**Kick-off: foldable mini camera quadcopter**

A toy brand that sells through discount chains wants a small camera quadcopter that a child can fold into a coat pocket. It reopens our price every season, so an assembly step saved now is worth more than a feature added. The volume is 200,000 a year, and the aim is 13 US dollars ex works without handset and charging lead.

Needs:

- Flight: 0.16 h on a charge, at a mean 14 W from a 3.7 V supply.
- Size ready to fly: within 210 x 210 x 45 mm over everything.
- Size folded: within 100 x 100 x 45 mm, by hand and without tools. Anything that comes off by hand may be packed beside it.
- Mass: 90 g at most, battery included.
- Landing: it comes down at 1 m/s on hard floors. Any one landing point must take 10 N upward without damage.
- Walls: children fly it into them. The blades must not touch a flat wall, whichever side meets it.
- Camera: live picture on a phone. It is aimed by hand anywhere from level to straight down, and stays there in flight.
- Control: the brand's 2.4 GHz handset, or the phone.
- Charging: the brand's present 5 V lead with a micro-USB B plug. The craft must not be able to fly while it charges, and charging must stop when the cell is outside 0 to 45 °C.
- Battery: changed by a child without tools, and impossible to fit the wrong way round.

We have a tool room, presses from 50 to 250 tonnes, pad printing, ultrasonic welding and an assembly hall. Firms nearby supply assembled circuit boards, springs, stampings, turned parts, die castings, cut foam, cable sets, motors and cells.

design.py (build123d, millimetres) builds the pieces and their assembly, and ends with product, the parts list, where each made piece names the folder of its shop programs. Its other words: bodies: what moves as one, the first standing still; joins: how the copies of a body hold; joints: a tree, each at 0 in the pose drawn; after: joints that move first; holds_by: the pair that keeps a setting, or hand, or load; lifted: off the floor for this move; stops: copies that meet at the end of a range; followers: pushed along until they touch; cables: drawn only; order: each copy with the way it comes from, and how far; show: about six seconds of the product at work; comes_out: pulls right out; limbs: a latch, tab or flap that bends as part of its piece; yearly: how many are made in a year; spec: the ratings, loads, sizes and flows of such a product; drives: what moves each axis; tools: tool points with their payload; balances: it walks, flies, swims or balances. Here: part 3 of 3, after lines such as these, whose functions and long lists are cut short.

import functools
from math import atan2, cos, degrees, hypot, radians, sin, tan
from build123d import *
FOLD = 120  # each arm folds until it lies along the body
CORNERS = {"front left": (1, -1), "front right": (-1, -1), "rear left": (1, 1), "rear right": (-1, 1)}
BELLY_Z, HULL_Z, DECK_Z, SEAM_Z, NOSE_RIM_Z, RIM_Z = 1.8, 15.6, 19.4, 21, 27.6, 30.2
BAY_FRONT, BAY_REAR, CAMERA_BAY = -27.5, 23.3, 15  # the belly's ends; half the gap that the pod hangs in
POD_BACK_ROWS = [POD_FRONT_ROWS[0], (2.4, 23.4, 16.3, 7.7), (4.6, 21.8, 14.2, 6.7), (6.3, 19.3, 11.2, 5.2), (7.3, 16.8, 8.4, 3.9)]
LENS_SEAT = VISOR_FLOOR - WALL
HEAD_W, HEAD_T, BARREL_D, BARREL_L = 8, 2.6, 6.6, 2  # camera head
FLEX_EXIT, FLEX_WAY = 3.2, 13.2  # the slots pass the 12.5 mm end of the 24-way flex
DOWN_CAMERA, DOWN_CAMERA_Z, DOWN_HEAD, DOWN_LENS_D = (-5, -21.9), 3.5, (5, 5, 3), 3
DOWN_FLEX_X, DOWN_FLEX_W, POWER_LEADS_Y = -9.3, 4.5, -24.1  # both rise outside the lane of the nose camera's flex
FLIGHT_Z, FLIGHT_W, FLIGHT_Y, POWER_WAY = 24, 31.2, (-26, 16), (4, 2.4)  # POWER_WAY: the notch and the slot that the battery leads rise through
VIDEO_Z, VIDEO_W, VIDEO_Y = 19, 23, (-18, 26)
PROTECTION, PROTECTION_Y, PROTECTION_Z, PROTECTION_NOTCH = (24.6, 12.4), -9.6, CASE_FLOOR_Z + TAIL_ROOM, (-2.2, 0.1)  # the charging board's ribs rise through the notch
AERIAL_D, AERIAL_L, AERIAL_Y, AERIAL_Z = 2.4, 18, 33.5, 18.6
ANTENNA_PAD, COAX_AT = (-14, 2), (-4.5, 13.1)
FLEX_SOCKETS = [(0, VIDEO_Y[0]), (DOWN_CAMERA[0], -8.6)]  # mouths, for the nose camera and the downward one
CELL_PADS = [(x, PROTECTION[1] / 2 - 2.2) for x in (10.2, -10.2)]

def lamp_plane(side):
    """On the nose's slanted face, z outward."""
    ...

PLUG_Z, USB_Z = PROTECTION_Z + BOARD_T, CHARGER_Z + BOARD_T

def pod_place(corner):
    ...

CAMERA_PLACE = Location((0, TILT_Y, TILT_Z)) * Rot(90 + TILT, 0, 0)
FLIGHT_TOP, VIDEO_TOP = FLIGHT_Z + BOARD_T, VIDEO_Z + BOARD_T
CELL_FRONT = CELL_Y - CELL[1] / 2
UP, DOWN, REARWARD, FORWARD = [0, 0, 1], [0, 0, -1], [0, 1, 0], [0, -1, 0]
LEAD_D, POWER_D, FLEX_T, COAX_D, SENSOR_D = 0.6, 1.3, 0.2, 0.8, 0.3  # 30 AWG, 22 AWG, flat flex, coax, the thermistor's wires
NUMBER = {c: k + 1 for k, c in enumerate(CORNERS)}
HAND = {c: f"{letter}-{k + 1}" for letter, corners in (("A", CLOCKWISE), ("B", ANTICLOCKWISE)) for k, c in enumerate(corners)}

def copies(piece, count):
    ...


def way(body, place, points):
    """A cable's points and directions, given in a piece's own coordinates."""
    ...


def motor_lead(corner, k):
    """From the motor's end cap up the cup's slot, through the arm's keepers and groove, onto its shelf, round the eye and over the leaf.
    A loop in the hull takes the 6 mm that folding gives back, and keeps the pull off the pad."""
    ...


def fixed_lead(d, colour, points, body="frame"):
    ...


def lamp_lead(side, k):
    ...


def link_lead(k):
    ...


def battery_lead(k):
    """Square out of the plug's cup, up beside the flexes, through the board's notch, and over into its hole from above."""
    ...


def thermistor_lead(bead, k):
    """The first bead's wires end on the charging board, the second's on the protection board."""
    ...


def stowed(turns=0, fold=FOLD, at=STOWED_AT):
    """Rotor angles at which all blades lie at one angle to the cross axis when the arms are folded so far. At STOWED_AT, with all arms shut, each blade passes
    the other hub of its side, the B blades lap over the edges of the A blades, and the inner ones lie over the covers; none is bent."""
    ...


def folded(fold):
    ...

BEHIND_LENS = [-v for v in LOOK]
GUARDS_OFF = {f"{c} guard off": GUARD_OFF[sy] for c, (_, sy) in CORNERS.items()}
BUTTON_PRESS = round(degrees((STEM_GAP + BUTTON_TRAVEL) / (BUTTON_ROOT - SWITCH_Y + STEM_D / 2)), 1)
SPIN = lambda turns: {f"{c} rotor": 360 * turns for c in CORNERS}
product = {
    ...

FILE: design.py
    # Rails
    #   VBAT  3.7 V; 4.9 A in hover, 9 A at full throttle, and 15 A while all four motors start on a full cell (4.2 V over 0.06 + 0.9 / 4 ohm):
    #         cell > tabs > protection board (monitor and two MOSFETs, which cut at 20 A or more, and when the second thermistor finds the cell too hot) > BT2.0 > 22 AWG pair > flight board J1
    #   VBUS  5 V, 0.3 A: with the battery out, a USB lead > charging socket > charging board (charger and lamp) > pin header > protection board > cell.
    #         The first thermistor on the cell stops the charge outside 0 to 45 C
    #   VSW   3.7 V, 0.7 A at most: VBAT through the flight board's power latch, which the button sets and the controller holds
    #   3V0   3.0 V, 50 mA: from VSW, for controller, motion sensor, barometer, radio and indicator LEDs, all on the flight board
    #   Video board: VSW over the four-core link; a boost stage holds 4 V however the cell sags; from that 3.3 V 350 mA for the Wi-Fi module, and 2.8 V and 1.2 V 50 mA for the cameras
    # Loads and inputs
    #   Four motors, 2.3 A at full throttle: each has a low-side MOSFET (5 A), a 2 A Schottky diode and a divider; 30 AWG pairs through the arms to J2 to J5.
    #   In pauses of the pulses the controller reads each motor's back voltage (1.4 V in hover), and stops all motors when one shows none for 0.3 s, as with its propeller caught
    #   Two nose lamps, 10 mA each: one MOSFET for both, and a resistor for each; 30 AWG pairs to the pads D5 and D6
    #   Nose camera: 24-way flex; downward camera: 8-way flex; Wi-Fi aerial: coax; all to the video board
    #   Control antenna: 31 mm of wire on the flight board's J6. The remote's stop key and the power button make the controller cut all four gates
    # The flexes and the cell's tabs are flat, and are given by their thickness
    "cables": [
        *[motor_lead(c, k) for c in CORNERS for k in (0, 1)],
        *[lamp_lead(side, k) for side in (1, -1) for k in (0, 1)],
        *[link_lead(k) for k in range(4)],
        *[battery_lead(k) for k in (0, 1)],
        *[thermistor_lead(bead, k) for bead in (0, 1) for k in (0, 1)],
        *[fixed_lead(FLEX_T, "silver", [((x, CELL_FRONT, PLUG_Z + 1.4), FORWARD), ((x, PROTECTION_Y + y, PLUG_Z), DOWN)], "battery") for x, y in CELL_PADS],
        {"d": FLEX_T, "finish": "orange plastic",
         "through": way("camera pod", CAMERA_PLACE, [((0, HEAD_W / 2, LENS_SEAT - BARREL_L - HEAD_T + FLEX_T), REARWARD), ((0, HEAD_W / 2 + 1.6, -0.6), DOWN),
                                                     ((0, FLEX_EXIT, -4.6), DOWN), ((0, FLEX_EXIT + 0.3, -POD_BACK_ROWS[-1][0]), (0, 0.4, -1))])
         + way("frame", Location(), [((0, BAY_FRONT - 1.4, DECK_Z - 0.5), (0, -0.2, 1)), ((0, BAY_FRONT - 3, FLIGHT_Z - 1), UP), ((0, BAY_FRONT - 1.5, FLIGHT_TOP), REARWARD),  # slack for the tilt
                                     ((0, BAY_FRONT, FLIGHT_Z - 1), DOWN), ((0, BAY_FRONT + 2.5, VIDEO_TOP + 0.8), REARWARD), ((*FLEX_SOCKETS[0], VIDEO_TOP + 0.8), REARWARD)])},
        fixed_lead(FLEX_T, "orange", [((DOWN_CAMERA[0] - DOWN_HEAD[0] / 2, DOWN_CAMERA[1], DOWN_CAMERA_Z + DOWN_HEAD[2] - FLEX_T), (-1, 0, 0)),
                                      *[((DOWN_FLEX_X, DOWN_CAMERA[1], z), UP) for z in (DOWN_CAMERA_Z + 5, SEAM_Z)], ((DOWN_FLEX_X + 1.8, DOWN_CAMERA[1], VIDEO_TOP + 2.8), (1, 0, 0)),
                                      *[((DOWN_CAMERA[0], VIDEO_Y[0] + y, VIDEO_TOP + 2.8), REARWARD) for y in (-1, 5.5)], ((*FLEX_SOCKETS[1], VIDEO_TOP + 0.8), REARWARD)]),
        fixed_lead(COAX_D, "grey", [((*COAX_AT, VIDEO_TOP + 2.9), REARWARD), ((-9, 25, VIDEO_TOP + 2.6), (-0.5, 1, -0.2)), ((-AERIAL_L / 2 - 3, AERIAL_Y - 3, AERIAL_Z), REARWARD),
                                    ((-AERIAL_L / 2, AERIAL_Y, AERIAL_Z), (1, 0, 0))]),
        fixed_lead(LEAD_D, "white", [((*ANTENNA_PAD, FLIGHT_TOP), UP), ((-12.5, 6, RIM_Z - 1), (0.4, 1, 0.1)), ((-4, 28, RIM_Z), (0.4, 1, 0))]),
    ],
    # Each O-ring is stretched over its peg's key, and each lead is soldered or plugged in as its second end is put in place; the steps name neither
    "order": [
        {"put": ["Hull-1"]},
        {"group": "camera", "steps": [
            {"put": ["Camera pod front-1"]},
            {"put": ["Camera-1"], "from": BEHIND_LENS, "travel": 15},
            *[step for k, side in ((1, 1), (2, -1)) for step in (
                {"group": f"bracket {k}", "steps": [{"put": [f"Camera bracket-{k}"]}, {"put": [f"Tilt O-ring-{k}"], "from": [-side, 0, 0], "travel": 6}]},
                {"put": [f"@bracket {k}"], "from": BEHIND_LENS, "travel": 15})],
            {"put": ["Camera pod back-1"], "from": BEHIND_LENS, "travel": 15},
            {"put": copies("Pod screw", 2), "from": BEHIND_LENS, "travel": 15}]},
        {"put": ["@camera"], "from": DOWN, "travel": 20},
        {"put": copies("Bracket screw", 2), "from": UP, "travel": 15},
        # The belly goes on before the boards, so that its leads and flex come up through the floor to them
        {"group": "bay", "steps": [{"put": ["Belly-1"]}, {"put": ["Battery plug-1", "Downward camera-1"], "from": UP, "travel": 20}]},
        {"put": ["@bay"], "from": DOWN, "travel": 25},
        {"put": copies("Belly screw", 4), "from": DOWN, "travel": 25},
        {"put": ["Wi-Fi aerial-1"], "from": UP, "travel": 15},
        {"group": "video", "steps": [{"put": ["Video board-1"]}, {"put": ["Link socket-2"], "from": UP, "travel": 8}, {"put": ["Link plug-2"], "from": REARWARD, "travel": 8}]},
        {"put": ["@video"], "from": UP, "travel": 15},
        {"put": copies("Video board screw", 2), "from": UP, "travel": 15},
        {"group": "flight", "steps": [
            {"put": ["Flight board-1"]},
            {"put": ["Power switch-1", "Switch knob-1"], "from": UP, "travel": 8},
            {"put": ["Link socket-1", "Barometer pad-1"], "from": UP, "travel": 8}]},
        {"put": ["@flight"], "from": UP, "travel": 15},
        {"put": copies("Flight board screw", 4), "from": UP, "travel": 15},
        {"put": ["Link plug-1"], "from": REARWARD, "travel": 25},
        *[step for c, n in NUMBER.items() for step in (
            {"group": f"{c} arm", "steps": [
                {"put": [f"Arm {HAND[c]}"]},
                {"put": [f"Motor {HAND[c]}", f"Motor rotor {HAND[c]}"], "from": DOWN, "travel": 25},
                {"put": [f"Motor cup-{n}"], "from": DOWN, "travel": 15}]},
            {"put": [f"@{c} arm"], "from": UP, "travel": 30})],
        {"group": "shell", "steps": [
            {"put": ["Upper shell-1"]},
            *[{"put": [f"Nose lamp-{k + 1}"], "path": [list(-5 * lamp_plane(side).z_dir), [0, 0, 15]]} for k, side in enumerate((1, -1))]]},
        {"put": ["@shell"], "from": UP, "travel": 20},
        {"put": copies("Pivot screw", 4), "from": UP, "travel": 15},
        {"group": "nose", "steps": [{"put": ["Front cover-1"]}, {"put": ["Light guide-1"], "from": DOWN, "travel": 20}]},
        {"put": ["@nose"], "from": UP, "travel": 20},
        {"put": ["Rear cover-1"], "from": UP, "travel": 15},
        {"put": copies("Cover screw", 4), "from": DOWN, "travel": 35},
        {"put": [f"Propeller {HAND[c]}" for c in CORNERS], "from": UP, "travel": 12},
        {"put": copies("Guard", 4), "from": DOWN, "travel": 32},
        {"group": "battery", "steps": [
            {"put": ["Battery tray-1"]},
            {"group": "protection", "steps": [{"put": ["Protection board-1"]}, {"put": ["Battery socket-1", "Pin header-1"], "from": UP, "travel": 8}]},
            {"put": ["@protection"], "from": UP, "travel": 15},
            # The cell's tabs are soldered before the charging board covers the minus pad
            {"put": ["Cell-1"], "from": UP, "travel": 15},
            {"group": "charger", "steps": [{"put": ["Charging board-1"]}, {"put": ["Charging socket-1"], "from": UP, "travel": 8}]},
            {"put": ["@charger"], "from": UP, "travel": 15},
            {"put": copies("Cell thermistor", 2), "from": UP, "travel": 12},
            {"put": ["Battery lid-1"], "from": UP, "travel": 10}]},
        {"put": ["@battery"], "from": REARWARD, "travel": 60},
    ],
    "show": [
        {"move": {"power button": BUTTON_PRESS}, "seconds": 0.3},
        {"move": {"power button": 0}, "light": True, "seconds": 0.3},
        {"move": {**SPIN(4), "camera tilt": 60}, "seconds": 1.2, "steady": True},
        {"move": {**SPIN(8), "camera tilt": 0}, "seconds": 1.2, "steady": True},
        {"move": {**GUARDS_OFF, **stowed(8, 0)}, "seconds": 0.7},
        {"move": {**folded(FOLD), **stowed(8)}, "seconds": 1.4},
        {"move": {**folded(0), **stowed(8, 0)}, "seconds": 1},
        {"move": {name: 0 for name in GUARDS_OFF}, "seconds": 0.5},
    ],
    "spec": {"grams": 79, "volts": 3.7, "watts": 14, "run_hours": 0.16,
             "loads": [{"on": "Motor cup-1", "newtons": 10, "way": UP, "at": list(pod_place("front left").position)}]},
}
